Hi, we've got a customer for a compact AC servo motor: a firm that rents out packaging and labelling machines. Renters stall them, hose them down and bang them about, and the firm's own fitters swap motors on site. We'd build 1,500 a year. It needs 1.1 Nm continuously at 6,000 rpm (about 690 W) in 40 °C air, and 5.5 Nm in short peaks. Their drives run off 400 V three-phase, give 9 A rms for short peaks and read any of the usual position sensors. The drive has to know the rotor's angle at switch-on and get a warning before the winding cooks. All axes are horizontal, so nothing drops when the power goes.

It bolts to an IEC FF75 face: 60 mm pilot, four M5 screws on a 75 mm circle. The shaft end is 11 x 23 mm with a 4 mm key and an M4 thread in its end. Belts pull it sideways with 180 N at mid-length, and couplings push it in with 45 N. Their cables have M23 plugs, one six-pin power and one twelve-pin signal, 26 mm over the rings. There's room for a body 85 mm square, 240 mm behind the mounting face, and connectors up to 90 mm above the shaft centre. Keep it under 4.5 kg and IP65. A swap should take hand tools only, with no angle setting afterwards.

Works cost should be about €300, with tooling paid back inside two years. We have our own machining, grinding, press shop, sheet metal, winding and paint. Foundries of every sort, forges, moulders, extruders, heat treaters and the catalogue suppliers are all within reach.

---

**What the brief turns into**

- Power: 1.1 Nm x 628 rad/s = 691 W. A four-pole rotor at 6,000 rpm means 200 Hz in the iron.
- Bearings: the 180 N pull acts 27 mm ahead of the front bearing's middle, and the bearings stand 157.5 mm apart. The front one carries 180 x 184.5 / 157.5 = 211 N, the rear one 31 N.
- Peak: 5.5 Nm goes through the shaft end, the rotor core, and back through the stator into its housing.
- Horizontal axes need no brake, and 6,000 rpm at the shaft needs no gearing.

**Getting 1.1 Nm into 240 mm**

Bearings, end turns, sensor and seal take about 122 mm of length; the rest is stack. I size the losing rotors at the full 85 mm square.

| Rotor | Stack needed | Length | Verdict |
|---|---|---|---|
| Induction, about 3.5 kPa of gap shear, 39 mm bore | 131 mm | 253 mm | too long |
| Ferrite magnets, about 0.33 T in the gap | 146 mm | 268 mm | cheaper, too long |
| NdFeB surface magnets, about 0.75 T | 90 mm at 35 mm bore | 212 mm | chosen |

The chosen body is only 76 mm square.

**Winding and voltage**

Six full-pitch coils sit in 12 slots, 62 turns of 0.63 mm wire each, two in series per phase. Tooth coils would have shorter ends, but lose winding factor, and the length allows the full pitch.

- Flux: 0.75 T under 75° arcs has a fundamental of 0.92 T, so 0.92 x 0.035 x 0.09 / 2 = 1.45 mWb a pole.
- Voltage: 4.44 x 200 x 124 x 1.45 mWb x 0.96 for the stepped magnets x √3 gives about 265 V between lines; I rate it at 263 V. The 560 V link can supply about 396 V.
- Torque: √3 x 263 / 628 = 0.72 Nm/A. Rated torque takes 1.5 A, the peak 7.6 A before saturation.

**Smooth running and magnets that stay on**

Four magnet rings step round by 7.5° each, a quarter of a slot, against cogging. One rotor sheet with four keyways does this: each pack goes over the same line of keys by another keyway. Ribs 0.8 mm high locate the magnets. A 0.3 mm glass bandage holds them at about 5 MPa at full speed (36 N of hoop force per ring over 0.3 x 22.5 mm) and leaves a 0.4 mm running gap.

**Heat without a fan**

Teeth carry about 1.6 T. At 200 Hz, eddy loss in 0.5 mm electrical steel is about 12 W, against 40 W in mild steel. Sheet of 0.35 mm would lose less, but needs 257 sheets instead of 180; the price aim keeps 0.5 mm.

I estimate 69 W in all: 22 copper, 32 iron, 15 friction. Over 0.08 m² at 14 W/m²K the skin rises 62 K, and the winding, 22 W x 0.5 K/W above it, about 73 K. That is 113 °C in 40 °C air, still to be tested.

Three thermistors trip at 150 °C. PET sheet is good for only about 130 °C continuously, and a 120 °C trip would sit only 7 K above the estimated winding. All sheet in the slots and between the coil heads is therefore an aramid-polyimide laminate of class H, like the wire. Both stand 180 °C, 30 K above the trip.

**A sensor that survives a 100 °C skin**

| Sensor | For | Against |
|---|---|---|
| Optical encoder | finer reading | electronics near their heat limit; dislikes knocks |
| Resolver | windings and iron only; absolute within a turn | coarser |

I take a frameless size 15 resolver. Three clamps let its stator turn to zero at the works, so every motor leaves with the same zero.

**The tube round the stator**

| Housing | Result |
|---|---|
| Grey iron tube | 1.9 kg instead of 0.7; the motor reaches at least 4.9 kg |
| Pressure die casting | 1° of draft over 134.5 mm is 2.3 mm a side to bore away; a dear die for 3,000 motors in two years |
| Aluminium extrusion | cheap die, straight bore, cooling grooves free; chosen |

The stack is shrunk in with 0.09 mm. Aluminium outgrows steel by about 0.0007 mm/K on 65 mm, so at 100 °C only 0.03 mm is left, less than the two diameters' tolerances. Two 4 mm dowels in a rim notch therefore take the peak: 5.5 / 0.032 = 172 N between them, about 7 MPa in shear. Each round dowel touches the notch's flat flank only along a line and will dent the sheet there slightly, so repeated peaks must be tested.

**Shaft, bearings and seal**

The weakest shaft section is the output keyway. Counting only the 8.5 mm circle beneath it, peak torque and belt pull give about 83 MPa, well under C45's yield of roughly 340. The belt bends it every turn, but even doubled for the keyway's notch, 166 MPa is below the 250 or so that C45 stands in fatigue.

The front 6002 is fixed by circlip and retainer plate. The rear 6001 slides against a 60 N wave spring. The hot housing outgrows the shaft by 0.15 mm, which leaves about 52 N against the 45 N push; that push doesn't shift the shaft if length tolerances take less than 0.14 mm. Front life, at 0.56 x 211 + 2 x 60 = 238 N, is about (5,600 / 238)³ million turns, or 36,000 h; grease will probably end sooner.

The lip seal runs on a hardened track. O-rings seal the spigots, cover and connector feet. Copper washers seal the retainer screws, whose holes bypass the lip.

**What each piece is made of**

| Pieces | Material | Process and what it asks |
|---|---|---|
| Stator housing | 6063-T6 | extruded, bored; constant section |
| Front shield, rear housing | A356 | gravity die cast, turned, milled; draft and fillets |
| Rear cover, nameplate | 5052-H32 | laser cut; flat |
| Stator, rotor laminations | M400-50A | stamped, ground on the fitting diameter |
| Slot liner, wedge, phase collar | aramid-polyimide laminate | steel-rule die, folded or curled |
| Phase barrier | aramid-polyimide laminate | steel-rule die |
| Shaft | C45 | turned, milled, hardened locally, ground |
| Balancing rings | brass C360 | turned |
| Bearing retainer | S355 | laser cut, tapped, zinc plated |
| Resolver spacer, clamps | stainless 303 | turned |

Bought: magnets, wire, laminate sheet, bearings, seal, resolver, thermistors, keys, dowels, M23 receptacles, burn signs and fasteners.

**Leads**

Three phase leads and two thermistor leads pass through silicone-sleeved windows in the rear bearing wall and up into the receptacles. Six resolver leads join them. Earth has its own screw. Leads are crimped straight to the pins.

**Order of assembly and service**

1. Bond the stator stack, insulate, wind both tiers, add thermistors, impregnate.
2. Shrink it into the housing on retaining compound, which also seals the dowels; press these in.
3. Clamp the front bearing in its shield; build the rotor and press the shield's bearing on.
4. Guide the rotor in. The front screws enter sideways behind the flange.
5. Fit rear housing, resolver and earth; set zero.
6. Fit connectors, cover, seal, plate and burn signs.

Four cover screws open the sensor end. Changing the resolver or a connector means new crimps, so it is a bench job.

**Check against the brief**

| Target | Verdict |
|---|---|
| 1.1 Nm at 6,000 rpm, 40 °C | to be tested; 113 °C winding estimated |
| 5.5 Nm within 9 A | to be tested; 7.6 A before saturation |
| 400 V supply | met by calculation at 1.1 Nm, 263 V induced of 396 V; the winding's own drop at peak must be worked out |
| 180 N and 45 N | shaft and bearings met by calculation; castings to be tested |
| FF75, shaft end | met: 60 mm pilot, 5.8 mm holes on 75 mm, 11 x 23 mm end with M4; the 4 mm key is supplied loose |
| M23 plugs | met; 29 mm apart, 3 mm between rings |
| Room | met: 76 square of 85, 212 long of 240, 80.5 above centre of 90 |
| Under 4.5 kg | to be weighed: 3.7 kg specified, but a piece-by-piece estimate nears 4.1 |
| IP65 | to be tested |
| Knocks | not shown; blows on the connectors, 42.5 mm proud of the body, are to be tested |
| Angle at switch-on | met: the resolver gives one cycle a turn |
| Heat warning | met by calculation for slow overloads: three thermistors trip at 150 °C, 30 K below the 180 °C that wire and sheet stand. Not shown for a stall, where 9 A heat the copper by some 6 K a second, and one phase up to twice as fast: their lag must be measured and the drive's current limit set to suit |
| Hand-tool swap, no setting | met with M5 x 16 hexagon screws, 19.5 mm long, in the 21 mm between flange and front-screw heads |
| 1,500 a year | processes chosen for it; shop capacity to be worked out |
| €300, tooling payback | not costed, which must be done before release; served by the extrusion, gravity dies and 0.5 mm sheet |

Weak spots to settle or watch:

- The skin may reach 100 °C and burns hands. A hot-surface sign on each side of the rear housing warns of it, but wherever renters can reach the motor the machine needs a guard. The firm must be asked to fit one; until it answers, this stays open.
- The front screws need a ball-end key, the mounting screws an open spanner.
- Sharp rims would cut the fitters' hands, so those round the end faces of both castings are broken by 0.3 mm. At hole mouths and other cut edges the model is sharp, and a note on the drawings must ask for 0.2 to 0.5 mm. The shaft seal's stop, only 0.5 mm wide, and the O-ring grooves are just deburred.
- Slot liners have no lead-in and go in by hand.

design.py (build123d, millimetres) builds the pieces and their assembly, and ends with product, the parts list, where each made piece names the folder of its shop programs. Its other words: bodies: what moves as one, the first standing still; joins: how the copies of a body hold; joints: a tree, each at 0 in the pose drawn; flexible: thin and springy; cables: drawn only; order: each copy with the way it comes from, and how far; show: about six seconds of the product at work; stands: false if it is held, hung or bolted down; mounted: what a wall, door or bench holds; in_place: wound, tied or threaded where it sits; yearly: how many are made in a year; spec: the ratings, loads, sizes and flows of such a product; drives: what moves each axis; tools: tool points with their payload. Part 1 of 2:

FILE: design.py
"""Four-pole AC servo motor with resolver: shaft height 38, flange FF75, 1.1 N m at 6000 rpm, IP65."""

import math

from build123d import *


# Round pieces are built about their own Z. In the product that is the motor's axis, and points to the rear.
# A size that ends in _AT is measured along it from the flange face; angles count from the far side over the top.

# Frame
BODY = 76
AXIS_HEIGHT = BODY / 2
BODY_CORNERS_D = 95
BOLT_CIRCLE, BOLT_ANGLE = 80, 35
BOLT_HOLE_D = 4.5
SPIGOT_D, SPIGOT_BORE, SPIGOT_L = 66, 59, 5
SPIGOT_PLAY = 0.07  # H7/f7
CORD = 1.5  # of all O-rings
RING_GROOVE_W, RING_GROOVE_DEPTH, RING_GROOVE_FROM = 2.1, 1.15, 1.2
LEAD_IN = 0.5
EDGE_BREAK = 0.3
DIE_DRAFT, FLOOR_FILLET, RIB_FILLET = 2, 2, 1.5

# Front shield: flange IEC 60072 FF75 (IM B5), pilot 60 j6
FLANGE, FLANGE_CORNERS_D, FLANGE_T = 70, 90, 5.5
MOUNT_CIRCLE, MOUNT_HOLE_D = 75, 5.8
PILOT_D, PILOT_H = 60, 2.5
RECESS_D, RECESS_FLOOR_AT, RECESS_FILLET = 55, 5.5, 1.5
HUB_D, HUB_FACE_AT = 30, 1
NECK_D, NECK_FILLET, CONE_AT, CONE_D, CONE_FILLET = 59, 2.5, 15, 70, 2.5
RIB_W, RIB_TOP = 10, 34.7
PLATE_AT, PLATE_T = 31.5, 6
FACE_DRAFT = 1  # flange and back plate thicken toward the level parting line
BOLT_SEAT_D, BOLT_SEAT_AT = 8, 31.2
SEAL_STOP_D, CIRCLIP_ROOM_D, CIRCLIP_ROOM_AT = 23, 26, 9.5  # the stop passes the opened circlip (22.6) and a tube that presses on the inner ring
FRONT_POCKET_AT, FRONT_POCKET_D, FRONT_BOSS_D = 10.5, 51, 40
RETAINER_ROOM_D = 56  # centres the retainer
FRONT_ROOM_AT = 30  # where the inside reaches the spigot's bore
RETAINER_PITCH, RETAINER_RIB_W, RETAINER_SEAT_AT = 46, 10, 12
M3_HOLE_D, M3_COUNTERBORE_D = 3.4, 6

# Stator housing
HOUSING_AT, HOUSING_L = PLATE_AT + PLATE_T, 134.5
NOTCH_FROM, NOTCH_EDGE_R, NOTCH_ROOT_R = 27.5, 2.5, 2
GROOVE_W, GROOVE_DEPTH, GROOVE_FIRST, GROOVE_PITCH, GROOVES = 1.8, 1.3, 7, 4, 4
EXTRUDED_BORE, REGISTER_L = 63.5, 6
BOLT_THREAD_L = 11.5

# Rear housing and cover
REAR_AT, REAR_L = HOUSING_AT + HOUSING_L, 37
REAR_WALL_T, REAR_HUB_D, REAR_HUB_L = 5, 37, 4
REAR_ROOM_D, REAR_ROOM_TOP = 62, 27.6
SPRING_STOP_D = 22
RESOLVER_BOSS_D, RESOLVER_BOSS_H, REAR_RIB_W = 42, 14, 9
WINDOW_D, WINDOW_R, POWER_WINDOW, SIGNAL_WINDOW = 6.5, 25.5, 120, 60
SLEEVE_D, SLEEVE_BORE, SLEEVE_OVERHANG = 7, 5, 1
LEAD_HOLE_D, LEAD_HOLE_DEPTH = 14, 17
REAR_BOLT_SEAT, M4_COUNTERBORE_D = 25, 7.5
EARTH_R, EARTH_ANGLE, EARTH_THREAD_L = 25.5, 210, 8
LUG_T, LUG_L, LUG_BARREL_D, LUG_ANGLE, TOOTHED_WASHER_T = 0.8, 10, 3.2, EARTH_ANGLE - 5, 0.5
M3_THREAD_L = 6.5
COVER_T, COVER_CIRCLE, COVER_THREAD_L, COUNTERSINK_D = 3, 84, 8, 6.8
COVER_AT, COVER_RING_D = REAR_AT + REAR_L, 65

# Stator
STACK_AT, STACK_L, SHEET_T = 56, 90, 0.5
SHEETS = round(STACK_L / SHEET_T)
STATOR_D, STATOR_BORE, SHRINK_FIT = 65, 35, 0.09
# Two dowels under the nameplate stand in a notch behind the top tooth. They clock the stack, and take its torque when the hot housing lets go.
DOWEL_D, DOWEL_L, DOWEL_FIT, DOWEL_PITCH = 4, 6, 0.02, 30  # ISO 2338 4 m6 x 6
RIM_NOTCH_W, RIM_NOTCH_DEPTH = 4.05, 1.2
SLOTS, TOOTH_W, SLOT_MOUTH_W, SLOT_FROM, SLOT_TO, SLOT_R = 12, 4.3, 2.2, 18.4, 26.3, 0.6
SLOT_PITCH = 360 / SLOTS
VARNISH = 0.03
FILM_T, FILM_OVERHANG = 0.25, 2
LINER_FROM, LINED = SLOT_FROM + VARNISH, FILM_T + 2 * VARNISH
WEDGE_LAP, WEDGE_R = 2.5, 0.5  # the wedge is a channel whose legs lie inside the liner's
COIL_FROM = SLOT_FROM + LINED
COIL_SPAN = 3 * SLOT_PITCH
SHORT_COILS, LONG_COILS = (90, 210, 330), (270, 30, 150)  # phases U, W, V
SHORT_TAP, LONG_TAP = 20, 40  # all coils are wound alike: each starts so many degrees before its middle, and finishes as far beyond it
HEAD_SPAN, HEAD_GAP = 112, 2.5
SHORT_HEAD_R, SHORT_HEAD_L = (26.9, 30.9), 8.5
LONG_HEAD_R, LONG_HEAD_L, LONG_BAR_END_R = (21.3, 26.6), 7.5, 2.5  # the wedges slide in under these heads
SHORT_HEAD_END = HEAD_GAP + SHORT_HEAD_L
LONG_HEAD_END = SHORT_HEAD_END + FILM_T + LONG_HEAD_L
BARRIER_SPAN, BARRIER_FROM_R = 60, 19.2
PHASE_COLLAR_FROM, PHASE_COLLAR_TO, PHASE_COLLAR_SPAN, PHASE_TONGUE_SPAN = 0.5, 15, 68, 58  # from the stack's end; the tongue rises between two barriers
TAPE_W, TAPE_FROM = 12, 0.5  # insulates the first tier from the housing
THERMISTOR_D, THERMISTOR_L = 2.5, 7
SPLICE_D, SPLICE_L, SPLICE_ANGLE = 3.6, 10, 270

# Rotor
POLES, MAGNET_RINGS, MAGNET_T, MAGNET_SPAN, MAGNET_GAP, BOND_LINE = 4, 4, 2.8, 75, 0.1, 0.05
POLE_PITCH, STAGGER = 360 / POLES, SLOT_PITCH / MAGNET_RINGS  # each ring of magnets stands a quarter of a slot further round, against cogging
PACK_L, PACK_SHEETS = STACK_L / MAGNET_RINGS, SHEETS // MAGNET_RINGS  # the core is four packs, one under each ring
CORE_D, CORE_BORE, CORE_PLAY = 28, 19, 0.03  # H6/f6: the packs slide on cold, and are bonded
POLE_RIB_H, POLE_RIB_SPAN, POLE_RIB_R = 0.8, POLE_PITCH - MAGNET_SPAN - 1, 0.3  # a magnet lies between two ribs, with 0.12 at each side
KEY_W, KEY_SEAT_DEPTH, KEY_HUB_DEPTH, KEY_PLAY = 3, 1.8, 1.4, 0.04  # DIN 6885 A 3 x 3
CORE_KEY_L, RESOLVER_KEY_L = 36, 8
BANDAGE_T = 0.3
BALANCE_D, FRONT_BALANCE_BORE, BALANCE_BORE, BALANCE_T, BALANCE_FIT = 33, 20, 18, 4, 0.04
SHAFT_COLLAR_D, SHAFT_COLLAR_L = 24, 3  # stops the front ring, and the core behind it

# Bearings as bore, outside, width and the inner ring's outside
FRONT_BEARING, FRONT_BEARING_AT = (15, 32, 9, 20.4), 11
REAR_BEARING, REAR_BEARING_AT = (12, 28, 8, 17.1), 169
BEARING_FIT, BEARING_PLAY = 0.01, 0.01  # k5 on the shaft and H6 in the shields, with the rings' own undersize
FRONT_SEAT_D, REAR_SEAT_D = FRONT_BEARING[0] + BEARING_FIT, REAR_BEARING[0] + BEARING_FIT
RETAINER_AT = FRONT_BEARING_AT + FRONT_BEARING[2]
RETAINER_PLAY, RETAINER_FLATS, RETAINER_BORE, RETAINER_T, RETAINER_PINCH = 0.3, 44, 26, 5, 0.3
WASHER_D, WASHER_BORE, WASHER_T = 5.5, 3.1, 0.5  # seals a retainer screw, whose hole leads past the shaft seal
FRONT_BOSS_AT = RETAINER_AT - RETAINER_PINCH
SPRING_AT, SPRING_D, SPRING_BORE, SPRING_T, SPRING_FITTED = REAR_BEARING_AT + REAR_BEARING[2], REAR_BEARING[1], 23, 0.4, 1.5
SEAL_D, SEAL_W, SEAL_AT, SEAL_FIT = 24, 7, HUB_FACE_AT, 0.2  # DIN 3760 A 15 x 24 x 7, flush with the hub
CIRCLIP_GROOVE_D, CIRCLIP_GROOVE_W, CIRCLIP_T = 14.3, 1.1, 1  # DIN 471 15 x 1

# Resolver, size 15
RESOLVER_AT, RESOLVER_L, RESOLVER_BORE, RESOLVER_ROTOR_D, RESOLVER_GAP = 182, 16, 10, 20, 0.3
RESOLVER_D, RESOLVER_FLANGE_T, RESOLVER_CASE_D = 37, 5, 33.5
SPACER_D, SPACER_L, SPACER_PLAY = 15, RESOLVER_AT - SPRING_AT, 0.1
CLAMP_R, CLAMP_ANGLES = 22, (30, 150, 270)
CLAMP_D, CLAMP_T, CLAMP_HEEL_D, CLAMP_HEEL_H = 10, 2.5, 6.4, 0.8
CLAMP_AT = RESOLVER_AT + RESOLVER_FLANGE_T

# Shaft: end DIN 748 11 k6 x 23 with its shoulder in the flange face (IEC 60072), keyway DIN 6885 for a key 4 x 4 x 18, centre thread DIN 332 M4
SHAFT_END_D, SHAFT_END_L, SHOULDER_AT, SHAFT_END_CHAMFER = 11, 23, 0, 0.8
SHAFT_TIP_AT = SHOULDER_AT - SHAFT_END_L
UNDERCUT_D, UNDERCUT_W = 10.6, 1.5  # for the grinding wheel, at the shoulder
KEYWAY_W, KEYWAY_DEPTH, KEYWAY_L, KEYWAY_ANGLE = 4, 2.5, 20, 145
CENTRE_THREAD_L, CENTRE_CONE_D = 10, 6
SEAL_TRACK_D, SHAFT_FRONT_D, SHAFT_REAR_D = 14.95, 17, 16
HARD_TRACK = (SEAL_AT, SEAL_AT + SEAL_W - 1)  # induction hardened to 55 HRC under the seal's lip
SLIDE_PLAY, STEP_SHORT = 0.02, 0.5
RESOLVER_SEAT_D = RESOLVER_BORE - SLIDE_PLAY
TAIL_THREAD_D, TAIL_PITCH, TAIL_RELIEF_D, TAIL_RELIEF_W, SHAFT_TAIL_AT = 8, 1, 6.4, 2.5, 207.5
TAIL_CENTRE_D = 3  # for turning and grinding
NUT_AT, NUT_FLATS, NUT_H, NUT_CROWN = RESOLVER_AT + RESOLVER_L, 13, 8, 2  # DIN 980 V M8 x 1

# Receptacles M23 x 1, measured from the middle of the foot; the mouth points to -X
RECEPTACLE_AT, RECEPTACLE_PITCH = 190, 29
FOOT, FOOT_T, FOOT_R, FOOT_PITCH, FOOT_RING_D = 26, 2.5, 1.5, 19.8, 18
TOWER_D, TOWER_H, TOWER_BORE, TOWER_LINE_H = 25, 42.5, 19, 5.5
SCALLOP_D, SCALLOP_FULL, SCALLOP_H = 6.2, 13, 19
MOUTH_H, ARM_D, ARM_BORE = 26, 20.5, 16
COLLAR_FROM, COLLAR_D, COLLAR_L = 21, 24.5, 3
MOUTH_D, MOUTH_BORE, MOUTH_TO = 23, 20, 42
LID_FROM, LID_T, LID_SEAM, LID_SEAM_X, LID_LEAN = 10, 2.5, 0.15, 2.5, 8
LID_SLOT_L, LID_SLOT_H, LID_SEAM_DEPTH = 6, 2, 1  # a notch for a blade, to prise the lid off
LID_SCREW_R, LID_BOSS_D, LID_BOSS_H, LID_LUG_T, LID_HOLLOW_D = 13.5, 5.5, 21, 3, 20
LID_SCREW_D, LID_SCREW_L, LID_THREAD_L, LID_SCREW_HOLE_D = 2, 8, 6, 2.2
INSERT_FROM, INSERT_TO, PIN_FROM, PIN_TO = 14, 30, 12, 39
BEAD_FROM, BEAD_L, BEAD_H = 16, 2, 0.5  # snaps the insert into the shell
POWER_PIN_D, SIGNAL_PIN_D, PIN_BARB = 2, 1, 0.3
CAP_D, CAP_RIM_D, CAP_RIM_L, CAP_END_T = 25.5, 27.5, 4, 1
CAP_FIT = 0.2  # on the crests of the thread

# Nameplate
NAMEPLATE_L, NAMEPLATE_W, NAMEPLATE_T, NAMEPLATE_R = 71, 48, 0.5, 0.5
NAMEPLATE_AT = HOUSING_AT + HOUSING_L / 2
RIVET_PITCH, RIVET_OFFSET, RIVET_D, RIVET_L, RIVET_HOLE_L, RIVET_PLAY = 63, -4, 2, 4, 4, 0.2

# Burn signs, one on each side of the rear housing
SIGN_SIDE, SIGN_T, SIGN_R = 25, 0.1, 1.5
SIGN_AT = REAR_AT + REAR_L / 2

PITCH = {2: 0.4, 3: 0.5, 4: 0.7}
DRILL_POINT = 140
ON_BASE = (Align.CENTER, Align.CENTER, Align.MIN)


def polar(radius, angle):
    return radius * math.cos(math.radians(angle)), radius * math.sin(math.radians(angle))


def slope(angle):
    return math.tan(math.radians(angle))


BOLTS = [polar(BOLT_CIRCLE / 2, a) for a in (BOLT_ANGLE, 180 - BOLT_ANGLE, 180 + BOLT_ANGLE, -BOLT_ANGLE)]
MOUNT_HOLES = [polar(MOUNT_CIRCLE / 2, a) for a in range(45, 360, 90)]
COVER_SCREWS = [polar(COVER_CIRCLE / 2, a) for a in range(45, 360, 90)]
RETAINER_SCREWS = [(0, RETAINER_PITCH / 2), (0, -RETAINER_PITCH / 2)]
CLAMPS = [polar(CLAMP_R, a) for a in CLAMP_ANGLES]
WINDOWS = [polar(WINDOW_R, a) for a in (POWER_WINDOW, SIGNAL_WINDOW)]
EARTH = polar(EARTH_R, EARTH_ANGLE)
POWER_Y, SIGNAL_Y = -RECEPTACLE_PITCH / 2, RECEPTACLE_PITCH / 2
FOOT_SCREWS = [(i * FOOT_PITCH / 2, j * FOOT_PITCH / 2) for i, j in ((-1, -1), (1, -1), (1, 1), (-1, 1))]
RIVETS = [(side * RIVET_PITCH / 2, RIVET_OFFSET) for side in (-1, 1)]
SLOT_ANGLES = [SLOT_PITCH * (k + 0.5) for k in range(SLOTS)]
STACK_MIDDLE = STACK_AT + STACK_L / 2
DOWELS_AT = [STACK_MIDDLE + side * DOWEL_PITCH / 2 for side in (-1, 1)]
# Each pack of the core goes over the keys by another of its four keyways, which gives it its stagger.
PACK_KEYWAYS = [pack * POLE_PITCH - (pack - (MAGNET_RINGS - 1) / 2) * STAGGER for pack in range(MAGNET_RINGS)]
# The keys as (diameter of the seat, middle, length). They lie in line with the output keyway, which marks the middle of a north pole.
CORE_KEYS = [(CORE_BORE - CORE_PLAY, STACK_MIDDLE + side * PACK_L, CORE_KEY_L) for side in (-1, 1)]
RESOLVER_KEY = (RESOLVER_SEAT_D, (RESOLVER_AT + NUT_AT - TAIL_RELIEF_W) / 2, RESOLVER_KEY_L)
POWER_PINS = [(0, 0), *(polar(5.5, 90 + 72 * k) for k in range(5))]  # earth in the middle
SIGNAL_PINS = [*(polar(6.2, 90 + 40 * k) for k in range(9)), *(polar(2.4, 90 + 120 * k) for k in range(3))]


# ---------------------------------------------------------------- shapes that several pieces use


def turned(points, rounds=(), angle=360):
    """A solid of revolution about Z through (radius, z) points; rounds lists (index of a point, radius)."""
    with BuildPart(mode=Mode.PRIVATE) as solid:
        with BuildSketch(Plane.XZ) as section:
            with BuildLine():
                Polyline(*points, close=True)
            make_face()
            for index, radius in rounds:
                fillet(section.vertices().sort_by_distance((*points[index], 0))[0], radius)
        revolve(axis=Axis.Z, revolution_arc=angle)
    return solid.part


def drilled_depth(d, thread_length):
    return thread_length + 2 * PITCH[d]


def blind_hole(d, depth):
    """A drilled hole from z = 0 down, with the drill's point."""
    return turned([(0, 0), (d / 2, 0), (d / 2, -depth), (0, -depth - d / 2 / slope(DRILL_POINT / 2))])


def tapped_hole(d, length):
    """A blind metric thread from z = 0 down, in a hole that is drilled two pitches deeper."""
    core, depth = (d - PITCH[d]) / 2, drilled_depth(d, length)
    return turned([(0, 0), (d / 2, 0), (d / 2, -length), (core, -length), (core, -depth), (0, -depth - core / slope(DRILL_POINT / 2))])


def clipped_square(side, corners_d):
    """A square whose corners are turned off."""
    with BuildSketch(mode=Mode.PRIVATE) as outline:
        Rectangle(side, side)
        Circle(corners_d / 2, mode=Mode.INTERSECT)
    return outline.sketch


def clipped_block(side, corners_d, height):
    """The same square as a solid from z = 0 up, with the rims of both end faces broken."""
    r = corners_d / 2
    with BuildPart(mode=Mode.PRIVATE) as block:
        Box(side, side, height, align=ON_BASE)
        chamfer(block.edges().filter_by(Axis.Z, reverse=True), EDGE_BREAK)
        add(turned([(0, 0), (r - EDGE_BREAK, 0), (r, EDGE_BREAK), (r, height - EDGE_BREAK), (r - EDGE_BREAK, height), (0, height)]), mode=Mode.INTERSECT)
    return block.part


def spigot_outline(root, way):
    """(radius, z) from the root of a spigot to its end, with the O-ring's groove and the lead-in."""
    r, floor = (SPIGOT_D - SPIGOT_PLAY) / 2, SPIGOT_D / 2 - RING_GROOVE_DEPTH
    near, far = RING_GROOVE_FROM, RING_GROOVE_FROM + RING_GROOVE_W
    steps = [(r, 0), (r, near), (floor, near), (floor, far), (r, far), (r, SPIGOT_L - LEAD_IN), (r - LEAD_IN, SPIGOT_L)]
    return [(radius, root + way * along) for radius, along in steps]


def face_groove(bore):
    """The groove for an O-ring between two flat faces."""
    return turned([(bore / 2, 0), (bore / 2 + RING_GROOVE_W, 0), (bore / 2 + RING_GROOVE_W, RING_GROOVE_DEPTH), (bore / 2, RING_GROOVE_DEPTH)])


def sector(inner, outer, span):
    """A part of a ring that lies evenly about +X."""
    with BuildSketch(mode=Mode.PRIVATE) as outline:
        Circle(outer)
        Circle(inner, mode=Mode.SUBTRACT)
        Polygon((0, 0), polar(2 * outer, -span / 2), polar(2 * outer, span / 2), align=None, mode=Mode.INTERSECT)
    return outline.sketch


def rib(width, top, floor, angle):
    """A drafted rib that runs outward from the axis."""
    foot = width / 2 + (top - floor + 1) * slope(DIE_DRAFT)
    with BuildPart(mode=Mode.PRIVATE) as bar:
        with BuildSketch(Plane.YZ.rotated((0, 0, angle))):
            Polygon((-foot, floor - 1), (foot, floor - 1), (width / 2, top), (-width / 2, top), align=None)
        extrude(amount=BODY / 2)
    return bar.part


def rib_roots(room, top):
    """The edges along which the flanks of ribs meet the walls and floor of a cored room."""
    flanks = [f for f in room.faces().filter_by(GeomType.PLANE) if 0 < abs(f.normal_at().Z) < 0.1 and f.bounding_box().max.Z < top + 0.1]
    return [e for f in flanks for e in f.edges() if e.bounding_box().min.Z < top - 0.1]


# ---------------------------------------------------------------- frame


def shield_neck():
    """The cone between flange and back plate with its four ribs and a blend at each end, as cast."""
    start, end = FLANGE_T - 1, PLATE_AT + 0.5
    flare = (CONE_D - NECK_D) / 2 / (PLATE_AT - CONE_AT)
    half, root = RIB_W / 2, NECK_D / 2 - 2
    wide, ridge = half + (RIB_TOP - root) * slope(FACE_DRAFT), RIB_TOP - half * slope(DIE_DRAFT)
    with BuildPart(mode=Mode.PRIVATE) as neck:
        add(turned([(0, start), (NECK_D / 2, start), (NECK_D / 2, CONE_AT), (CONE_D / 2 + flare * (end - PLATE_AT), end), (0, end)]))
        with BuildSketch(Plane.XY.offset(start)):
            Polygon((wide, root), (half, RIB_TOP), (-half, RIB_TOP), (-wide, root), align=None)
            Polygon((root, -half), (ridge, -half), (RIB_TOP, 0), (ridge, half), (root, half), align=None)
            mirror(about=Plane.XZ)
            mirror(about=Plane.YZ)
        extrude(amount=end - start)
        foot, top = NECK_D / 2 + NECK_FILLET, FLANGE_T - 0.2
        add(turned([(0, start), (foot + 0.1, start), (foot + 0.1, top), (NECK_D / 2, top), (NECK_D / 2, top + NECK_FILLET + 0.1), (0, top + NECK_FILLET + 0.1)], [(3, NECK_FILLET)]))
        heel, toe, run = PLATE_AT + 0.1, CONE_D / 2 + CONE_FILLET, 2 * CONE_FILLET
        add(turned([(0, end), (toe, end), (toe, heel), (CONE_D / 2 - 0.05, heel), (CONE_D / 2 - 0.05 - flare * run, heel - run), (0, heel - run)], [(3, CONE_FILLET)]))
    return neck.part


def drafted_plate(outline, flat_at, edge_at, half_height):
    """A plate with one flat face; the other lies at edge_at along the top and bottom and rises to the parting line."""
    rise = math.copysign(slope(FACE_DRAFT), edge_at - flat_at)
    ridge, reach = edge_at + rise * half_height, BODY
    with BuildPart(mode=Mode.PRIVATE) as plate:
        with BuildSketch(Plane.XY.offset(flat_at)):
            add(outline)
        extrude(amount=2 * (ridge - flat_at))
        with BuildSketch(Plane.YZ):
            Polygon((-reach, flat_at), (reach, flat_at), (reach, ridge - rise * reach), (0, ridge), (-reach, ridge - rise * reach), align=None)
        extrude(amount=reach, both=True, mode=Mode.INTERSECT)
    return plate.part


def shield_plate(side, corners_d, flat_at, edge_at):
    """The flange or the back plate, with the rim of its flat face broken."""
    with BuildPart(mode=Mode.PRIVATE) as plate:
        add(clipped_block(side, corners_d, HOUSING_AT))
        add(drafted_plate(clipped_square(side + 2, corners_d + 2), flat_at, edge_at, side / 2), mode=Mode.INTERSECT)
    return plate.part


def shield_room(end_at, stock=0):
    """The cored inside of the front shield behind its bearing boss, and the pockets round that boss."""
    boss_at, lean = FRONT_BOSS_AT + stock, slope(DIE_DRAFT)
    depth = boss_at - FRONT_POCKET_AT
    outline = [(0, boss_at), (FRONT_BOSS_D / 2, boss_at), (FRONT_BOSS_D / 2 + lean * depth, FRONT_POCKET_AT), (FRONT_POCKET_D / 2, FRONT_POCKET_AT),
               (SPIGOT_BORE / 2 - lean * (HOUSING_AT + SPIGOT_L - FRONT_ROOM_AT), FRONT_ROOM_AT), (SPIGOT_BORE / 2 + lean * (end_at - HOUSING_AT - SPIGOT_L), end_at), (0, end_at)]
    with BuildPart(mode=Mode.PRIVATE) as room:
        add(turned(outline, [(2, FLOOR_FILLET), (3, FLOOR_FILLET)]))
        add([rib(RETAINER_RIB_W, boss_at, FRONT_POCKET_AT, angle) for angle in (90, 270)], mode=Mode.SUBTRACT)
        fillet(rib_roots(room, boss_at), RIB_FILLET)
    return room.part


def shield_bore():
    """(radius, z) through the hub from the front: seal seat, its stop, room for the circlip, bearing seat."""
    seal, stop, room, seat = SEAL_D / 2, SEAL_STOP_D / 2, CIRCLIP_ROOM_D / 2, (FRONT_BEARING[1] + BEARING_PLAY) / 2
    return [(seal + EDGE_BREAK, HUB_FACE_AT), (seal, HUB_FACE_AT + LEAD_IN), (seal, SEAL_AT + SEAL_W), (stop, SEAL_AT + SEAL_W), (stop, CIRCLIP_ROOM_AT), (room, CIRCLIP_ROOM_AT),
            (room, FRONT_BEARING_AT), (seat, FRONT_BEARING_AT), (seat, FRONT_BOSS_AT - LEAD_IN), (seat + LEAD_IN, FRONT_BOSS_AT)]


def make_front_shield():
    end_at, pilot = HOUSING_AT + SPIGOT_L, PILOT_D / 2
    with BuildPart() as shield:
        add(shield_plate(FLANGE, FLANGE_CORNERS_D, 0, FLANGE_T))
        add(shield_neck())
        add(shield_plate(BODY, BODY_CORNERS_D, HOUSING_AT, PLATE_AT))
        with Locations(Plane.XY.offset(BOLT_SEAT_AT)), Locations(*BOLTS):
            Cylinder(BOLT_SEAT_D / 2, PLATE_T / 2, align=ON_BASE)
        add(turned([(0, 0), (0, -PILOT_H), (pilot - EDGE_BREAK, -PILOT_H), (pilot, EDGE_BREAK - PILOT_H), (pilot, 0)]))
        add(turned([(0, HOUSING_AT), *spigot_outline(HOUSING_AT, 1), (0, end_at)]))
        recess = [(0, -PILOT_H), (RECESS_D / 2, -PILOT_H), (RECESS_D / 2, RECESS_FLOOR_AT), (HUB_D / 2, RECESS_FLOOR_AT), (HUB_D / 2, HUB_FACE_AT), (0, HUB_FACE_AT)]
        add(turned(recess, [(2, RECESS_FILLET), (3, RECESS_FILLET)]), mode=Mode.SUBTRACT)
        add(shield_room(end_at), mode=Mode.SUBTRACT)
        with Locations((0, 0, FRONT_BOSS_AT)):
            Cylinder(RETAINER_ROOM_D / 2, RETAINER_T, align=ON_BASE, mode=Mode.SUBTRACT)
        bore = shield_bore()
        add(turned([(0, bore[0][1]), *bore, (0, bore[-1][1])]), mode=Mode.SUBTRACT)
        with Locations(*MOUNT_HOLES):
            Cylinder(MOUNT_HOLE_D / 2, FLANGE_T + 1, align=ON_BASE, mode=Mode.SUBTRACT)
        with Locations(Plane.XY.offset(PLATE_AT - 1)), Locations(*BOLTS):
            Cylinder(BOLT_HOLE_D / 2, PLATE_T + 1, align=ON_BASE, mode=Mode.SUBTRACT)
        with Locations(*RETAINER_SCREWS):
            Cylinder(M3_COUNTERBORE_D / 2, RETAINER_SEAT_AT, align=ON_BASE, mode=Mode.SUBTRACT)
            Cylinder(M3_HOLE_D / 2, RETAINER_AT, align=ON_BASE, mode=Mode.SUBTRACT)
    return shield.part


def housing_section():
    """The extruded section: a square tube with notched corners and eight grooves a side."""
    half, notch = BODY / 2, BODY / 2 - NOTCH_FROM
    with BuildSketch(mode=Mode.PRIVATE) as section:
        Rectangle(BODY, BODY)
        with GridLocations(BODY, BODY, 2, 2):
            Rectangle(2 * notch, 2 * notch, mode=Mode.SUBTRACT)
        fillet([v for v in section.vertices() if max(abs(v.X), abs(v.Y)) > half - 0.1], NOTCH_EDGE_R)
        fillet([v for v in section.vertices() if max(abs(v.X), abs(v.Y)) < NOTCH_FROM + 0.1], NOTCH_ROOT_R)
        with PolarLocations(half, 4), Locations(*[(0, side * (GROOVE_FIRST + k * GROOVE_PITCH)) for side in (-1, 1) for k in range(GROOVES)]):
            SlotOverall(2 * GROOVE_DEPTH, GROOVE_W, mode=Mode.SUBTRACT)
        Circle(EXTRUDED_BORE / 2, mode=Mode.SUBTRACT)
    return section.sketch


def housing_bore(seat_end=None):
    """(radius, depth) from an end face inward: the register, and at the front the stator's seat up to its shoulder."""
    register, seat = SPIGOT_D / 2, (STATOR_D - SHRINK_FIT) / 2
    mouth = [(register + LEAD_IN, 0), (register, 2 * LEAD_IN), (register, REGISTER_L)]
    if seat_end is None:
        return [*mouth, (EXTRUDED_BORE / 2, REGISTER_L)]
    return [*mouth, (seat, REGISTER_L + 2 * LEAD_IN), (seat, seat_end), (EXTRUDED_BORE / 2, seat_end)]


STATOR_SHOULDER = STACK_AT + STACK_L - HOUSING_AT


def make_stator_housing():
    with BuildPart() as housing:
        extrude(housing_section(), amount=HOUSING_L)
        add(turned([(0, 0), *housing_bore(STATOR_SHOULDER), (0, STATOR_SHOULDER)]), mode=Mode.SUBTRACT)
        add(turned([(0, HOUSING_L), *[(r, HOUSING_L - z) for r, z in housing_bore()], (0, HOUSING_L - REGISTER_L)]), mode=Mode.SUBTRACT)
        bolt_hole, rivet_hole = tapped_hole(4, BOLT_THREAD_L), blind_hole(RIVET_D, RIVET_HOLE_L)
        with Locations(*[Location((x, y, 0), (180, 0, 0)) for x, y in BOLTS], *[Location((x, y, HOUSING_L)) for x, y in BOLTS]):
            add(bolt_hole, mode=Mode.SUBTRACT)
        with Locations(Plane((0, BODY / 2, NAMEPLATE_AT - HOUSING_AT), x_dir=(0, 0, 1), z_dir=(0, 1, 0))), Locations(*RIVETS):
            add(rivet_hole, mode=Mode.SUBTRACT)
        with Locations(*[Plane((0, BODY / 2, z - HOUSING_AT), z_dir=(0, -1, 0)) for z in DOWELS_AT]):
            Cylinder((DOWEL_D - DOWEL_FIT) / 2, BODY / 4, align=ON_BASE, mode=Mode.SUBTRACT)
    return housing.part


def rear_room(end, stock=0):
    """The cored room round the resolver's boss and its four ribs, up to z = end. It is flat under the receptacles, whose screws need the metal."""
    lean, top = slope(DIE_DRAFT), RESOLVER_BOSS_H + stock
    height = top - REAR_WALL_T
    wall = lambda z: REAR_ROOM_D / 2 - lean * (REAR_L - z)
    roof = lambda z: REAR_ROOM_TOP - lean * (REAR_L - z)
    outline = [(0, top), (RESOLVER_BOSS_D / 2, top), (RESOLVER_BOSS_D / 2 + lean * height, REAR_WALL_T), (wall(REAR_WALL_T), REAR_WALL_T), (wall(end), end), (0, end)]
    with BuildPart(mode=Mode.PRIVATE) as room:
        add(turned(outline, [(2, FLOOR_FILLET), (3, FLOOR_FILLET)]))
        with BuildSketch(Plane.YZ):
            Polygon((roof(0), 0), (BODY, 0), (BODY, end + 1), (roof(end + 1), end + 1), align=None)
        extrude(amount=BODY, both=True, mode=Mode.SUBTRACT)
        add([rib(REAR_RIB_W, top, REAR_WALL_T, angle) for angle in (*CLAMP_ANGLES, EARTH_ANGLE)], mode=Mode.SUBTRACT)
        fillet(rib_roots(room, top), RIB_FILLET)
    return room.part


def rear_pocket(start, stock=0):
    """The cored ring between the rear housing's spigot and its bearing hub, from z = start."""
    lean = slope(DIE_DRAFT)
    outline = [(0, start), (SPIGOT_BORE / 2 - lean * (start + SPIGOT_L), start), (SPIGOT_BORE / 2 - lean * SPIGOT_L, 0), (REAR_HUB_D / 2 + lean * REAR_HUB_L, 0), (REAR_HUB_D / 2, -REAR_HUB_L - stock), (0, -REAR_HUB_L - stock)]
    return turned(outline, [(2, FLOOR_FILLET), (3, FLOOR_FILLET)])


def rear_bore():
    """(radius, z) through the rear hub from the front: bearing seat, the spring's stop, the resolver's recess."""
    seat, stop, recess = (REAR_BEARING[1] + BEARING_PLAY) / 2, SPRING_STOP_D / 2, RESOLVER_D / 2
    stop_at, floor = SPRING_AT + SPRING_FITTED - REAR_AT, RESOLVER_AT - REAR_AT
    return [(seat + LEAD_IN, -REAR_HUB_L), (seat, LEAD_IN - REAR_HUB_L), (seat, stop_at), (stop, stop_at), (stop, floor), (recess, floor), (recess, RESOLVER_BOSS_H - EDGE_BREAK), (recess + EDGE_BREAK, RESOLVER_BOSS_H)]


def make_rear_housing():
    with BuildPart() as housing:
        add(clipped_block(BODY, BODY_CORNERS_D, REAR_L))
        add(turned([(0, 0), *spigot_outline(0, -1), (0, -SPIGOT_L)]))
        add(rear_pocket(-SPIGOT_L), mode=Mode.SUBTRACT)
        add(rear_room(REAR_L), mode=Mode.SUBTRACT)
        bore = rear_bore()
        add(turned([(0, bore[0][1]), *bore, (0, bore[-1][1])]), mode=Mode.SUBTRACT)
        with Locations(Plane.XY.offset(-SPIGOT_L)), Locations(*WINDOWS):
            Cylinder(WINDOW_D / 2, SPIGOT_L + RESOLVER_BOSS_H, align=ON_BASE, mode=Mode.SUBTRACT)
        with Locations((0, 0, REAR_L - RING_GROOVE_DEPTH)):
            add(face_groove(COVER_RING_D), mode=Mode.SUBTRACT)
        with Locations(Plane.XY.offset(REAR_L)), Locations(*BOLTS):
            CounterBoreHole(BOLT_HOLE_D / 2, M4_COUNTERBORE_D / 2, REAR_L - REAR_BOLT_SEAT, REAR_L)
        cover_hole, m3_hole, earth_hole = tapped_hole(3, COVER_THREAD_L), tapped_hole(3, M3_THREAD_L), tapped_hole(4, EARTH_THREAD_L)
        with Locations(Plane.XY.offset(REAR_L)), Locations(*COVER_SCREWS):
            add(cover_hole, mode=Mode.SUBTRACT)
        with Locations(Plane.XY.offset(RESOLVER_BOSS_H)):
            with Locations(*CLAMPS):
                add(m3_hole, mode=Mode.SUBTRACT)
            with Locations(EARTH):
                add(earth_hole, mode=Mode.SUBTRACT)
        with Locations(Plane((0, BODY / 2, RECEPTACLE_AT - REAR_AT), x_dir=(0, 0, 1), z_dir=(0, 1, 0))), Locations((0, POWER_Y), (0, SIGNAL_Y)):
            Cylinder(LEAD_HOLE_D / 2, LEAD_HOLE_DEPTH, align=(Align.CENTER, Align.CENTER, Align.MAX), mode=Mode.SUBTRACT)
            with Locations(*FOOT_SCREWS):
                add(m3_hole, mode=Mode.SUBTRACT)
    return housing.part


def make_rear_cover():
    with BuildPart() as cover:
        extrude(clipped_square(BODY, BODY_CORNERS_D), amount=COVER_T)
        with Locations(Plane.XY.offset(COVER_T)), Locations(*COVER_SCREWS):
            CounterSinkHole(M3_HOLE_D / 2, COUNTERSINK_D / 2, counter_sink_angle=90)
    return cover.part


def make_nameplate():
    with BuildPart() as plate:
        with BuildSketch():
            RectangleRounded(NAMEPLATE_L, NAMEPLATE_W, NAMEPLATE_R)
            with Locations(*RIVETS):
                Circle((RIVET_D + RIVET_PLAY) / 2, mode=Mode.SUBTRACT)
        extrude(amount=NAMEPLATE_T)
    return plate.part


# ---------------------------------------------------------------- stator


def slot_half_width(x, inset=0):
    """Half the width of a slot between two parallel teeth, at x from the axis."""
    return x * slope(SLOT_PITCH / 2) - (TOOTH_W / 2 + inset) / math.cos(math.radians(SLOT_PITCH / 2))


def slot_outline(start, inset=0, end=SLOT_TO):
    """The slot on +X from start outward, drawn in by inset along its sides and bottom."""
    end -= inset
    near, far = slot_half_width(start, inset), slot_half_width(end, inset)
    with BuildSketch(mode=Mode.PRIVATE) as outline:
        Polygon((start, -near), (end, -far), (end, far), (start, near), align=None)
        fillet(outline.vertices().group_by(Axis.X)[-1], SLOT_R - inset)
    return outline.sketch


def wedge_outline(depth=0, past=0):
    """The slot on +X under its tooth tips, as far as the wedge's legs reach: the wedge's outside, drawn in by depth."""
    start, end = LINER_FROM + depth, LINER_FROM + WEDGE_LAP + past
    near, far = slot_half_width(start, LINED + depth), slot_half_width(end, LINED + depth)
    with BuildSketch(mode=Mode.PRIVATE) as outline:
        Polygon((start, -near), (end, -far), (end, far), (start, near), align=None)
        fillet(outline.vertices().group_by(Axis.X)[0], WEDGE_R - depth)
    return outline.sketch


def bar_outline(end=SLOT_TO):
    """What a coil fills of a slot, inside liner and wedge."""
    with BuildSketch(mode=Mode.PRIVATE) as outline:
        add(slot_outline(LINER_FROM + WEDGE_LAP + 2 * VARNISH, LINED, end))
        add(wedge_outline(FILM_T + VARNISH, 2 * VARNISH))
    return outline.sketch


def rim_notch():
    with BuildSketch(mode=Mode.PRIVATE) as outline:
        with Locations((0, STATOR_D / 2)):
            RectangleRounded(RIM_NOTCH_W, 2 * RIM_NOTCH_DEPTH, SHEET_T / 2)
    return outline.sketch


def make_stator_lamination():
    slot, notch = slot_outline(SLOT_FROM), rim_notch()
    with BuildPart() as lamination:
        with BuildSketch():
            Circle(STATOR_D / 2)
            Circle(STATOR_BORE / 2, mode=Mode.SUBTRACT)
            add(notch, mode=Mode.SUBTRACT)
            with PolarLocations(0, SLOTS, SLOT_ANGLES[0]):
                add(slot, mode=Mode.SUBTRACT)
                Rectangle(COIL_FROM, SLOT_MOUTH_W, align=(Align.MIN, Align.CENTER), mode=Mode.SUBTRACT)
        extrude(amount=SHEET_T)
    return lamination.part


def make_slot_liner():
    """Its legs run up to the tooth tips."""
    with BuildPart() as liner:
        with BuildSketch(Plane.XY.offset(-FILM_OVERHANG)):
            add(slot_outline(LINER_FROM, VARNISH))
            add(slot_outline(SLOT_FROM, VARNISH + FILM_T), mode=Mode.SUBTRACT)
        extrude(amount=STACK_L + 2 * FILM_OVERHANG)
    return liner.part


def make_slot_wedge():
    """It closes the slot's mouth, and laps the liner along both sides."""
    with BuildPart() as wedge:
        with BuildSketch(Plane.XY.offset(-FILM_OVERHANG)):
            add(wedge_outline())
            add(wedge_outline(FILM_T, past=1), mode=Mode.SUBTRACT)
        extrude(amount=STACK_L + 2 * FILM_OVERHANG)
    return wedge.part


def make_phase_barrier():
    """It lies under a long coil's head, where two short coils leave their slots."""
    with BuildPart() as barrier:
        with BuildSketch() as outline:
            add(sector(BARRIER_FROM_R, SHORT_HEAD_R[1], BARRIER_SPAN))
            fillet(outline.vertices(), 1)
        extrude(amount=FILM_T)
    return barrier.part


def make_phase_collar():
    """It lines a short coil's head, where two long coils pass under it, and laps their liners; z = 0 is the stack's end."""
    outer = SHORT_HEAD_R[0]
    with BuildPart() as collar:
        for span, top in ((PHASE_COLLAR_SPAN, SHORT_HEAD_END), (PHASE_TONGUE_SPAN, PHASE_COLLAR_TO)):
            with BuildSketch(Plane.XY.offset(PHASE_COLLAR_FROM)):
                add(sector(outer - FILM_T, outer, span))
            extrude(amount=top - PHASE_COLLAR_FROM)
    return collar.part


def coil(radii, start, length):
    """Two bars three slots apart, and at both ends a head that begins start beyond the stack."""
    (inner, outer), bar = radii, bar_outline()
    corner = 0.45 * min(outer - inner, length)
    head = turned([(inner, 0), (outer, 0), (outer, length), (inner, length)], [(k, corner) for k in range(4)], HEAD_SPAN)
    with BuildPart(mode=Mode.PRIVATE) as winding:
        with BuildSketch(Plane.XY.offset(-start)):
            with PolarLocations(0, 2, -COIL_SPAN / 2, 2 * COIL_SPAN):
                add(bar)
        extrude(amount=STACK_L + 2 * start)
        with Locations(*[Location((0, 0, z), (0, 0, -HEAD_SPAN / 2)) for z in (-start - length, STACK_L + start)]):
            add(head)
    return winding.part


def knuckled_coil(radii, start, length, knuckle_l, reach, bend_r):
    """A coil whose bars go on for knuckle_l from where the heads begin, and bend outward into them."""
    with BuildPart(mode=Mode.PRIVATE) as knuckle:
        extrude(bar_outline(reach), amount=knuckle_l)
        with BuildSketch(Plane.XZ) as bend:
            Polygon((COIL_FROM, 0), (reach, 0), (reach, knuckle_l), (COIL_FROM, knuckle_l), align=None)
            fillet(bend.vertices().sort_by_distance((COIL_FROM, knuckle_l, 0))[0], bend_r)
        extrude(amount=SLOT_TO, both=True, mode=Mode.INTERSECT)
    with BuildPart(mode=Mode.PRIVATE) as winding:
        add(coil(radii, start, length))
        with PolarLocations(0, 2, -COIL_SPAN / 2, 2 * COIL_SPAN), Locations(Location((0, 0, STACK_L + start)), Location((0, 0, -start), (180, 0, 0))):
            add(knuckle.part)
    return winding.part


def make_short_coil():
    """The first tier: its heads are bent out over the yoke, to let the long coils pass."""
    return knuckled_coil(SHORT_HEAD_R, HEAD_GAP, SHORT_HEAD_L, SHORT_HEAD_L, sum(SHORT_HEAD_R) / 2, SHORT_HEAD_L - 2)


def make_long_coil():
    return knuckled_coil(LONG_HEAD_R, SHORT_HEAD_END + FILM_T, LONG_HEAD_L, LONG_HEAD_L / 2, SLOT_TO, LONG_BAR_END_R)


def make_head_tape():
    bore = 2 * SHORT_HEAD_R[1]
    return chamfered_ring(bore + 2 * FILM_T, bore, TAPE_W, 0)


def make_sleeved(d, length):
    """A thermistor or a crimped splice in its shrunk sleeve, along Y."""
    with BuildPart() as sleeve:
        Cylinder(d / 2, length, rotation=(90, 0, 0))
        fillet(sleeve.edges().filter_by(GeomType.CIRCLE), d / 5)
    return sleeve.part




def shaft_steps():
    """(diameter, where it ends) from the front."""
    ring_at = STACK_AT - BALANCE_T
    return [(SHAFT_END_D, SHOULDER_AT - UNDERCUT_W), (UNDERCUT_D, SHOULDER_AT), (SEAL_TRACK_D, FRONT_BEARING_AT - CIRCLIP_GROOVE_W), (CIRCLIP_GROOVE_D, FRONT_BEARING_AT), (FRONT_SEAT_D, RETAINER_AT),
            (SHAFT_FRONT_D, ring_at - SHAFT_COLLAR_L), (SHAFT_COLLAR_D, ring_at), (FRONT_BALANCE_BORE + BALANCE_FIT, STACK_AT - STEP_SHORT),
            (CORE_BORE - CORE_PLAY, STACK_AT + STACK_L), (BALANCE_BORE + BALANCE_FIT, STACK_AT + STACK_L + BALANCE_T + 1),
            (SHAFT_REAR_D, REAR_BEARING_AT), (REAR_SEAT_D, SPRING_AT - STEP_SHORT), (RESOLVER_SEAT_D, NUT_AT - TAIL_RELIEF_W), (TAIL_RELIEF_D, NUT_AT), (TAIL_THREAD_D, SHAFT_TAIL_AT)]


def shaft_lead_in(d):
    return {SHAFT_END_D: SHAFT_END_CHAMFER, SEAL_TRACK_D: LEAD_IN, TAIL_THREAD_D: 0.7 * TAIL_PITCH, UNDERCUT_D: 0, CIRCLIP_GROOVE_D: 0, FRONT_SEAT_D: 0, TAIL_RELIEF_D: 0}.get(d, EDGE_BREAK)


def shaft_outline():
    """(radius, z) from the front, with a lead-in on each seat."""
    points, start, collar = [], SHAFT_TIP_AT, STACK_AT - BALANCE_T - SHAFT_COLLAR_L / 2
    for d, end in shaft_steps():
        r, c = d / 2, shaft_lead_in(d)
        points += [(r - c, start), (r, start + c)] if c and start < collar else [(r, start)]
        points += [(r, end - c), (r - c, end)] if c and end > collar else [(r, end)]
        start = end
    return points


def make_shaft():
    """All keyways face +X; the key of the shaft end is supplied loose."""
    centre_hole = tapped_hole(4, CENTRE_THREAD_L)
    with BuildPart() as shaft:
        add(turned([(0, SHAFT_TIP_AT), *shaft_outline(), (0, SHAFT_TAIL_AT)]))
        with Locations(Location((0, 0, SHAFT_TIP_AT), (180, 0, 0))):
            add(centre_hole, mode=Mode.SUBTRACT)
        with Locations((0, 0, SHAFT_TIP_AT)):
            Cone(CENTRE_CONE_D / 2, 0, CENTRE_CONE_D / 2 / slope(30), align=ON_BASE, mode=Mode.SUBTRACT)
        with Locations(Location((0, 0, SHAFT_TAIL_AT), (180, 0, 0))):
            Cone(TAIL_CENTRE_D / 2, 0, TAIL_CENTRE_D / 2 / slope(30), align=ON_BASE, mode=Mode.SUBTRACT)
        with BuildSketch(Plane((SHAFT_END_D / 2 - KEYWAY_DEPTH, 0, SHAFT_TIP_AT), x_dir=(0, 0, 1), z_dir=(1, 0, 0))):
            SlotOverall(2 * KEYWAY_L, KEYWAY_W)
        extrude(amount=SHAFT_END_D, mode=Mode.SUBTRACT)
        for d, middle, length in (*CORE_KEYS, RESOLVER_KEY):
            with BuildSketch(key_seat(d, middle)):
                SlotOverall(length, KEY_W)
            extrude(amount=KEY_W, mode=Mode.SUBTRACT)
    return shaft.part


def key_seat(d, middle):
    """The floor of a keyway in a seat of the shaft."""
    return Plane((d / 2 - KEY_SEAT_DEPTH, 0, middle), x_dir=(0, 0, 1), z_dir=(1, 0, 0))


def make_key(length):
    with BuildPart() as key:
        with BuildSketch():
            SlotOverall(length, KEY_W)
        extrude(amount=KEY_W)
    return key.part


def hub_keyway(bore):
    """A keyway on +X of a bore."""
    with BuildSketch(mode=Mode.PRIVATE) as outline:
        Rectangle(bore / 2 + KEY_HUB_DEPTH, KEY_W + KEY_PLAY, align=(Align.MIN, Align.CENTER))
        fillet(outline.vertices().group_by(Axis.X)[-1], SHEET_T / 2)
    return outline.sketch


def core_outline():
    """The rim of a rotor sheet: a pole's bed on +X, and a rib between each two."""
    with BuildSketch(mode=Mode.PRIVATE) as ridge:
        add(sector(CORE_D / 2 - 1, CORE_D / 2 + POLE_RIB_H, POLE_RIB_SPAN))
        fillet(ridge.vertices().group_by(Axis.X)[-1], POLE_RIB_R)
    with BuildSketch(mode=Mode.PRIVATE) as outline:
        Circle(CORE_D / 2)
        with PolarLocations(0, POLES, POLE_PITCH / 2):
            add(ridge.sketch)
    return outline.sketch


def core_hole(bore):
    keyway = hub_keyway(CORE_BORE)
    with BuildSketch(mode=Mode.PRIVATE) as outline:
        Circle(bore / 2)
        with Locations(*[Rot(0, 0, angle) for angle in PACK_KEYWAYS]):
            add(keyway)
    return outline.sketch


def make_rotor_lamination():
    with BuildPart() as lamination:
        with BuildSketch():
            add(core_outline())
            add(core_hole(CORE_BORE), mode=Mode.SUBTRACT)
        extrude(amount=SHEET_T)
    return lamination.part


def chamfered_ring(outside, bore, length, edge):
    with BuildPart(mode=Mode.PRIVATE) as ring:
        with BuildSketch():
            Circle(outside / 2)
            Circle(bore / 2, mode=Mode.SUBTRACT)
        extrude(amount=length)
        if edge:
            chamfer(ring.edges().filter_by(GeomType.CIRCLE), edge)
    return ring.part


def make_front_balancing_ring():
    """Its bore passes over the core's seat."""
    return chamfered_ring(BALANCE_D, FRONT_BALANCE_BORE, BALANCE_T, EDGE_BREAK)


def make_balancing_ring():
    return chamfered_ring(BALANCE_D, BALANCE_BORE, BALANCE_T, EDGE_BREAK)


def make_magnet():
    with BuildPart() as magnet:
        extrude(sector(CORE_D / 2 + BOND_LINE, CORE_D / 2 + MAGNET_T, MAGNET_SPAN), amount=PACK_L - MAGNET_GAP)
    return magnet.part

def make_bandage():
    bore = CORE_D + 2 * MAGNET_T
    return chamfered_ring(bore + 2 * BANDAGE_T, bore, STACK_L, 0)


def make_bearing_retainer():
    """Its rim centres it in the shield; the flats, a quarter turn from the screws, take a gripper."""
    with BuildPart() as retainer:
        with BuildSketch():
            Circle((RETAINER_ROOM_D - RETAINER_PLAY) / 2)
            Rectangle(RETAINER_FLATS, RETAINER_ROOM_D, mode=Mode.INTERSECT)
            Circle(RETAINER_BORE / 2, mode=Mode.SUBTRACT)
            with Locations(*RETAINER_SCREWS):
                Circle(3 / 2, mode=Mode.SUBTRACT)  # M3
        extrude(amount=RETAINER_T)
    return retainer.part


def make_resolver_spacer():
    return chamfered_ring(SPACER_D, RESOLVER_BORE + SPACER_PLAY, SPACER_L, EDGE_BREAK)


def make_resolver_clamp():
    """Its rim bears on the resolver's flange at z = 0; its heel stops just short of the boss."""
    with BuildPart() as clamp:
        Cylinder(CLAMP_D / 2, CLAMP_T, align=ON_BASE)
        chamfer(clamp.edges().sort_by(Axis.Z)[-1], EDGE_BREAK)
        with Locations((0, 0, -CLAMP_HEEL_H)):
            Cylinder(CLAMP_HEEL_D / 2, CLAMP_HEEL_H, align=ON_BASE)
        Hole(M3_HOLE_D / 2)
    return clamp.part


# ---------------------------------------------------------------- bought parts


def make_inner_ring(bearing):
    bore, _, width, shoulder = bearing
    return chamfered_ring(shoulder, bore, width, EDGE_BREAK)


def make_outer_ring(bearing):
    """With the balls and both shields."""
    _, outside, width, shoulder = bearing
    return chamfered_ring(outside, shoulder + 0.6, width, EDGE_BREAK)


def make_shaft_seal():
    """Its open side faces out; the lip is greased when it is fitted."""
    r, lip = (SEAL_D + SEAL_FIT) / 2, SEAL_TRACK_D / 2 - 0.15
    outline = [(r - 0.2, 0), (r, 0.2), (r, SEAL_W - 0.5), (r - 0.3, SEAL_W), (lip + 0.8, SEAL_W), (lip + 0.8, 4), (lip, 2.3), (lip + 0.6, 1), (lip + 2.2, 1), (lip + 2.2, 5.5), (r - 1.1, 5.5), (r - 1.1, 0)]
    return turned(outline)


def make_circlip():
    r = CIRCLIP_GROOVE_D / 2
    with BuildPart() as clip:
        with BuildSketch():
            with Locations((0, -0.4)):
                Circle(r + 1.8)
            with Locations((-2.3, r + 1.5), (2.3, r + 1.5)):
                Circle(1.8)
                Circle(0.85, mode=Mode.SUBTRACT)
            Circle(r, mode=Mode.SUBTRACT)
            Rectangle(1.4, 2 * r, align=(Align.CENTER, Align.MIN), mode=Mode.SUBTRACT)
        extrude(amount=CIRCLIP_T)
    return clip.part


def make_wave_spring():
    """A split ring of three waves that clings in its bore, drawn at the fitted height; its free height is 2.7."""
    rise = (SPRING_FITTED - SPRING_T) / 2
    rims = [Edge.make_spline([Vector(*polar(d / 2, a), rise * (1 - math.cos(math.radians(3 * a)))) for a in range(5, 360, 5)]) for d in (SPRING_BORE, SPRING_D)]
    with BuildPart() as spring:
        add(Solid.extrude(Face.make_surface_from_curves(*rims), (0, 0, SPRING_T)))
    return spring.part


def make_sealing_washer():
    return chamfered_ring(WASHER_D, WASHER_BORE, WASHER_T, 0)


def make_lead_sleeve():
    """Squeezed into a window of the bearing wall, it keeps the leads off the metal."""
    return chamfered_ring(SLEEVE_D, SLEEVE_BORE, REAR_WALL_T + 2 * SLEEVE_OVERHANG, 0)


def make_o_ring(bore):
    with BuildPart() as ring:
        Torus((bore + CORD) / 2, CORD / 2)
    return ring.part


def make_resolver_stator():
    r, case, bore = (RESOLVER_D - SLIDE_PLAY) / 2, RESOLVER_CASE_D / 2, RESOLVER_ROTOR_D / 2 + RESOLVER_GAP
    return turned([(bore, 0), (r - EDGE_BREAK, 0), (r, EDGE_BREAK), (r, RESOLVER_FLANGE_T), (case, RESOLVER_FLANGE_T), (case, RESOLVER_L - LEAD_IN), (case - LEAD_IN, RESOLVER_L), (bore, RESOLVER_L)])


def make_resolver_rotor():
    """Its keyway is the resolver's zero."""
    with BuildPart() as rotor:
        add(chamfered_ring(RESOLVER_ROTOR_D, RESOLVER_BORE, RESOLVER_L, EDGE_BREAK))
        extrude(hub_keyway(RESOLVER_BORE), amount=RESOLVER_L, mode=Mode.SUBTRACT)
    return rotor.part


def make_resolver_nut():
    """Its crown is pinched, and grips the thread."""
    r = NUT_FLATS / 2
    with BuildPart() as nut:
        with BuildSketch():
            RegularPolygon(r, 6, major_radius=False)
            Circle(TAIL_THREAD_D / 2, mode=Mode.SUBTRACT)
        extrude(amount=NUT_H)
        add(turned([(0, 0), (r - 0.2, 0), (r + 1.1, 0.8), (r + 1.1, NUT_H - NUT_CROWN), (r - 1.3, NUT_H), (0, NUT_H)]), mode=Mode.INTERSECT)
    return nut.part


def shank(d, length):
    return [(0, -length), (0.38 * d, -length), (d / 2, 0.12 * d - length)]


def with_socket(screw, top, key, depth):
    with BuildPart(mode=Mode.PRIVATE) as part:
        add(screw)
        with BuildSketch(Plane.XY.offset(top)):
            RegularPolygon(key / 2, 6, major_radius=False)
        extrude(amount=-depth, mode=Mode.SUBTRACT)
    return part.part


def make_cap_screw(d, length):
    head, key = {2: (3.8, 1.5), 3: (5.5, 2.5), 4: (7, 3)}[d]
    return with_socket(turned([*shank(d, length), (d / 2, 0), (head / 2, 0), (head / 2, 0.9 * d), (head / 2 - 0.1 * d, d), (0, d)]), d, key, 0.55 * d)


def make_countersunk_screw(d, length):
    head = 2.24 * d
    return with_socket(turned([*shank(d, length), (d / 2, (d - head) / 2), (head / 2, 0), (0, 0)]), 0, 2, 1.3)


def make_pan_screw(d, length):
    head, height = {3: (5.6, 2.4), 4: (8, 3.1)}[d]
    with BuildPart() as screw:
        add(turned([*shank(d, length), (d / 2, 0), (head / 2, 0), (head / 2, height), (0, height)], [(5, 0.55 * height)]))
        with Locations((0, 0, height)), PolarLocations(0, 2, 0, 180):
            Box(d, d / 5, height, mode=Mode.SUBTRACT)
    return screw.part


def make_dowel():
    with BuildPart() as dowel:
        Cylinder(DOWEL_D / 2, DOWEL_L, align=ON_BASE)
        chamfer(dowel.edges().filter_by(GeomType.CIRCLE), DOWEL_D / 10)
    return dowel.part


def make_rivet():
    with BuildPart() as rivet:
        with BuildSketch(Plane.XZ):
            with BuildLine():
                Polyline((0, 1.2), *shank(RIVET_D, RIVET_L), (RIVET_D / 2, 0), (1.75, 0))
                RadiusArc((0, 1.2), (1.75, 0), 1.9)
            make_face()
        revolve(axis=Axis.Z)
    return rivet.part


def make_burn_sign():
    """A triangular label, point up; its print is not drawn."""
    with BuildPart() as sign:
        with BuildSketch() as outline:
            Polygon(*[polar(SIGN_SIDE / math.sqrt(3), angle) for angle in (90, 210, 330)], align=None)
            fillet(outline.vertices(), SIGN_R)
        extrude(amount=SIGN_T)
    return sign.part


def make_earth_lug():
    with BuildPart() as lug:
        with BuildSketch():
            Circle(4)
            Rectangle(LUG_BARREL_D - 1, LUG_L - 4, align=(Align.CENTER, Align.MAX))
            Circle(2.15, mode=Mode.SUBTRACT)
        extrude(amount=LUG_T)
        with BuildSketch(Plane.XZ.offset(LUG_L)), Locations((0, LUG_BARREL_D / 2)):
            Circle(LUG_BARREL_D / 2)
        extrude(amount=-5)
    return lug.part


def make_toothed_washer():
    with BuildPart() as washer:
        with BuildSketch():
            Circle(4)
            Circle(2.15, mode=Mode.SUBTRACT)
            with PolarLocations(4, 8):
                Rectangle(2, 1, mode=Mode.SUBTRACT)
        extrude(amount=TOOTHED_WASHER_T)
    return washer.part


MOUTH = Plane((0, 0, MOUTH_H), x_dir=(0, 1, 0), z_dir=(-1, 0, 0))


def insert_seat(start, end):
    """What fills the receptacle's arm between two places along it."""
    r, step = ARM_BORE / 2, COLLAR_FROM + COLLAR_L
    return turned([(0, start), (r, start), (r, BEAD_FROM), (r + BEAD_H, BEAD_FROM + BEAD_L), (r, BEAD_FROM + BEAD_L), (r, step), (MOUTH_BORE / 2, step), (MOUTH_BORE / 2, end), (0, end)])
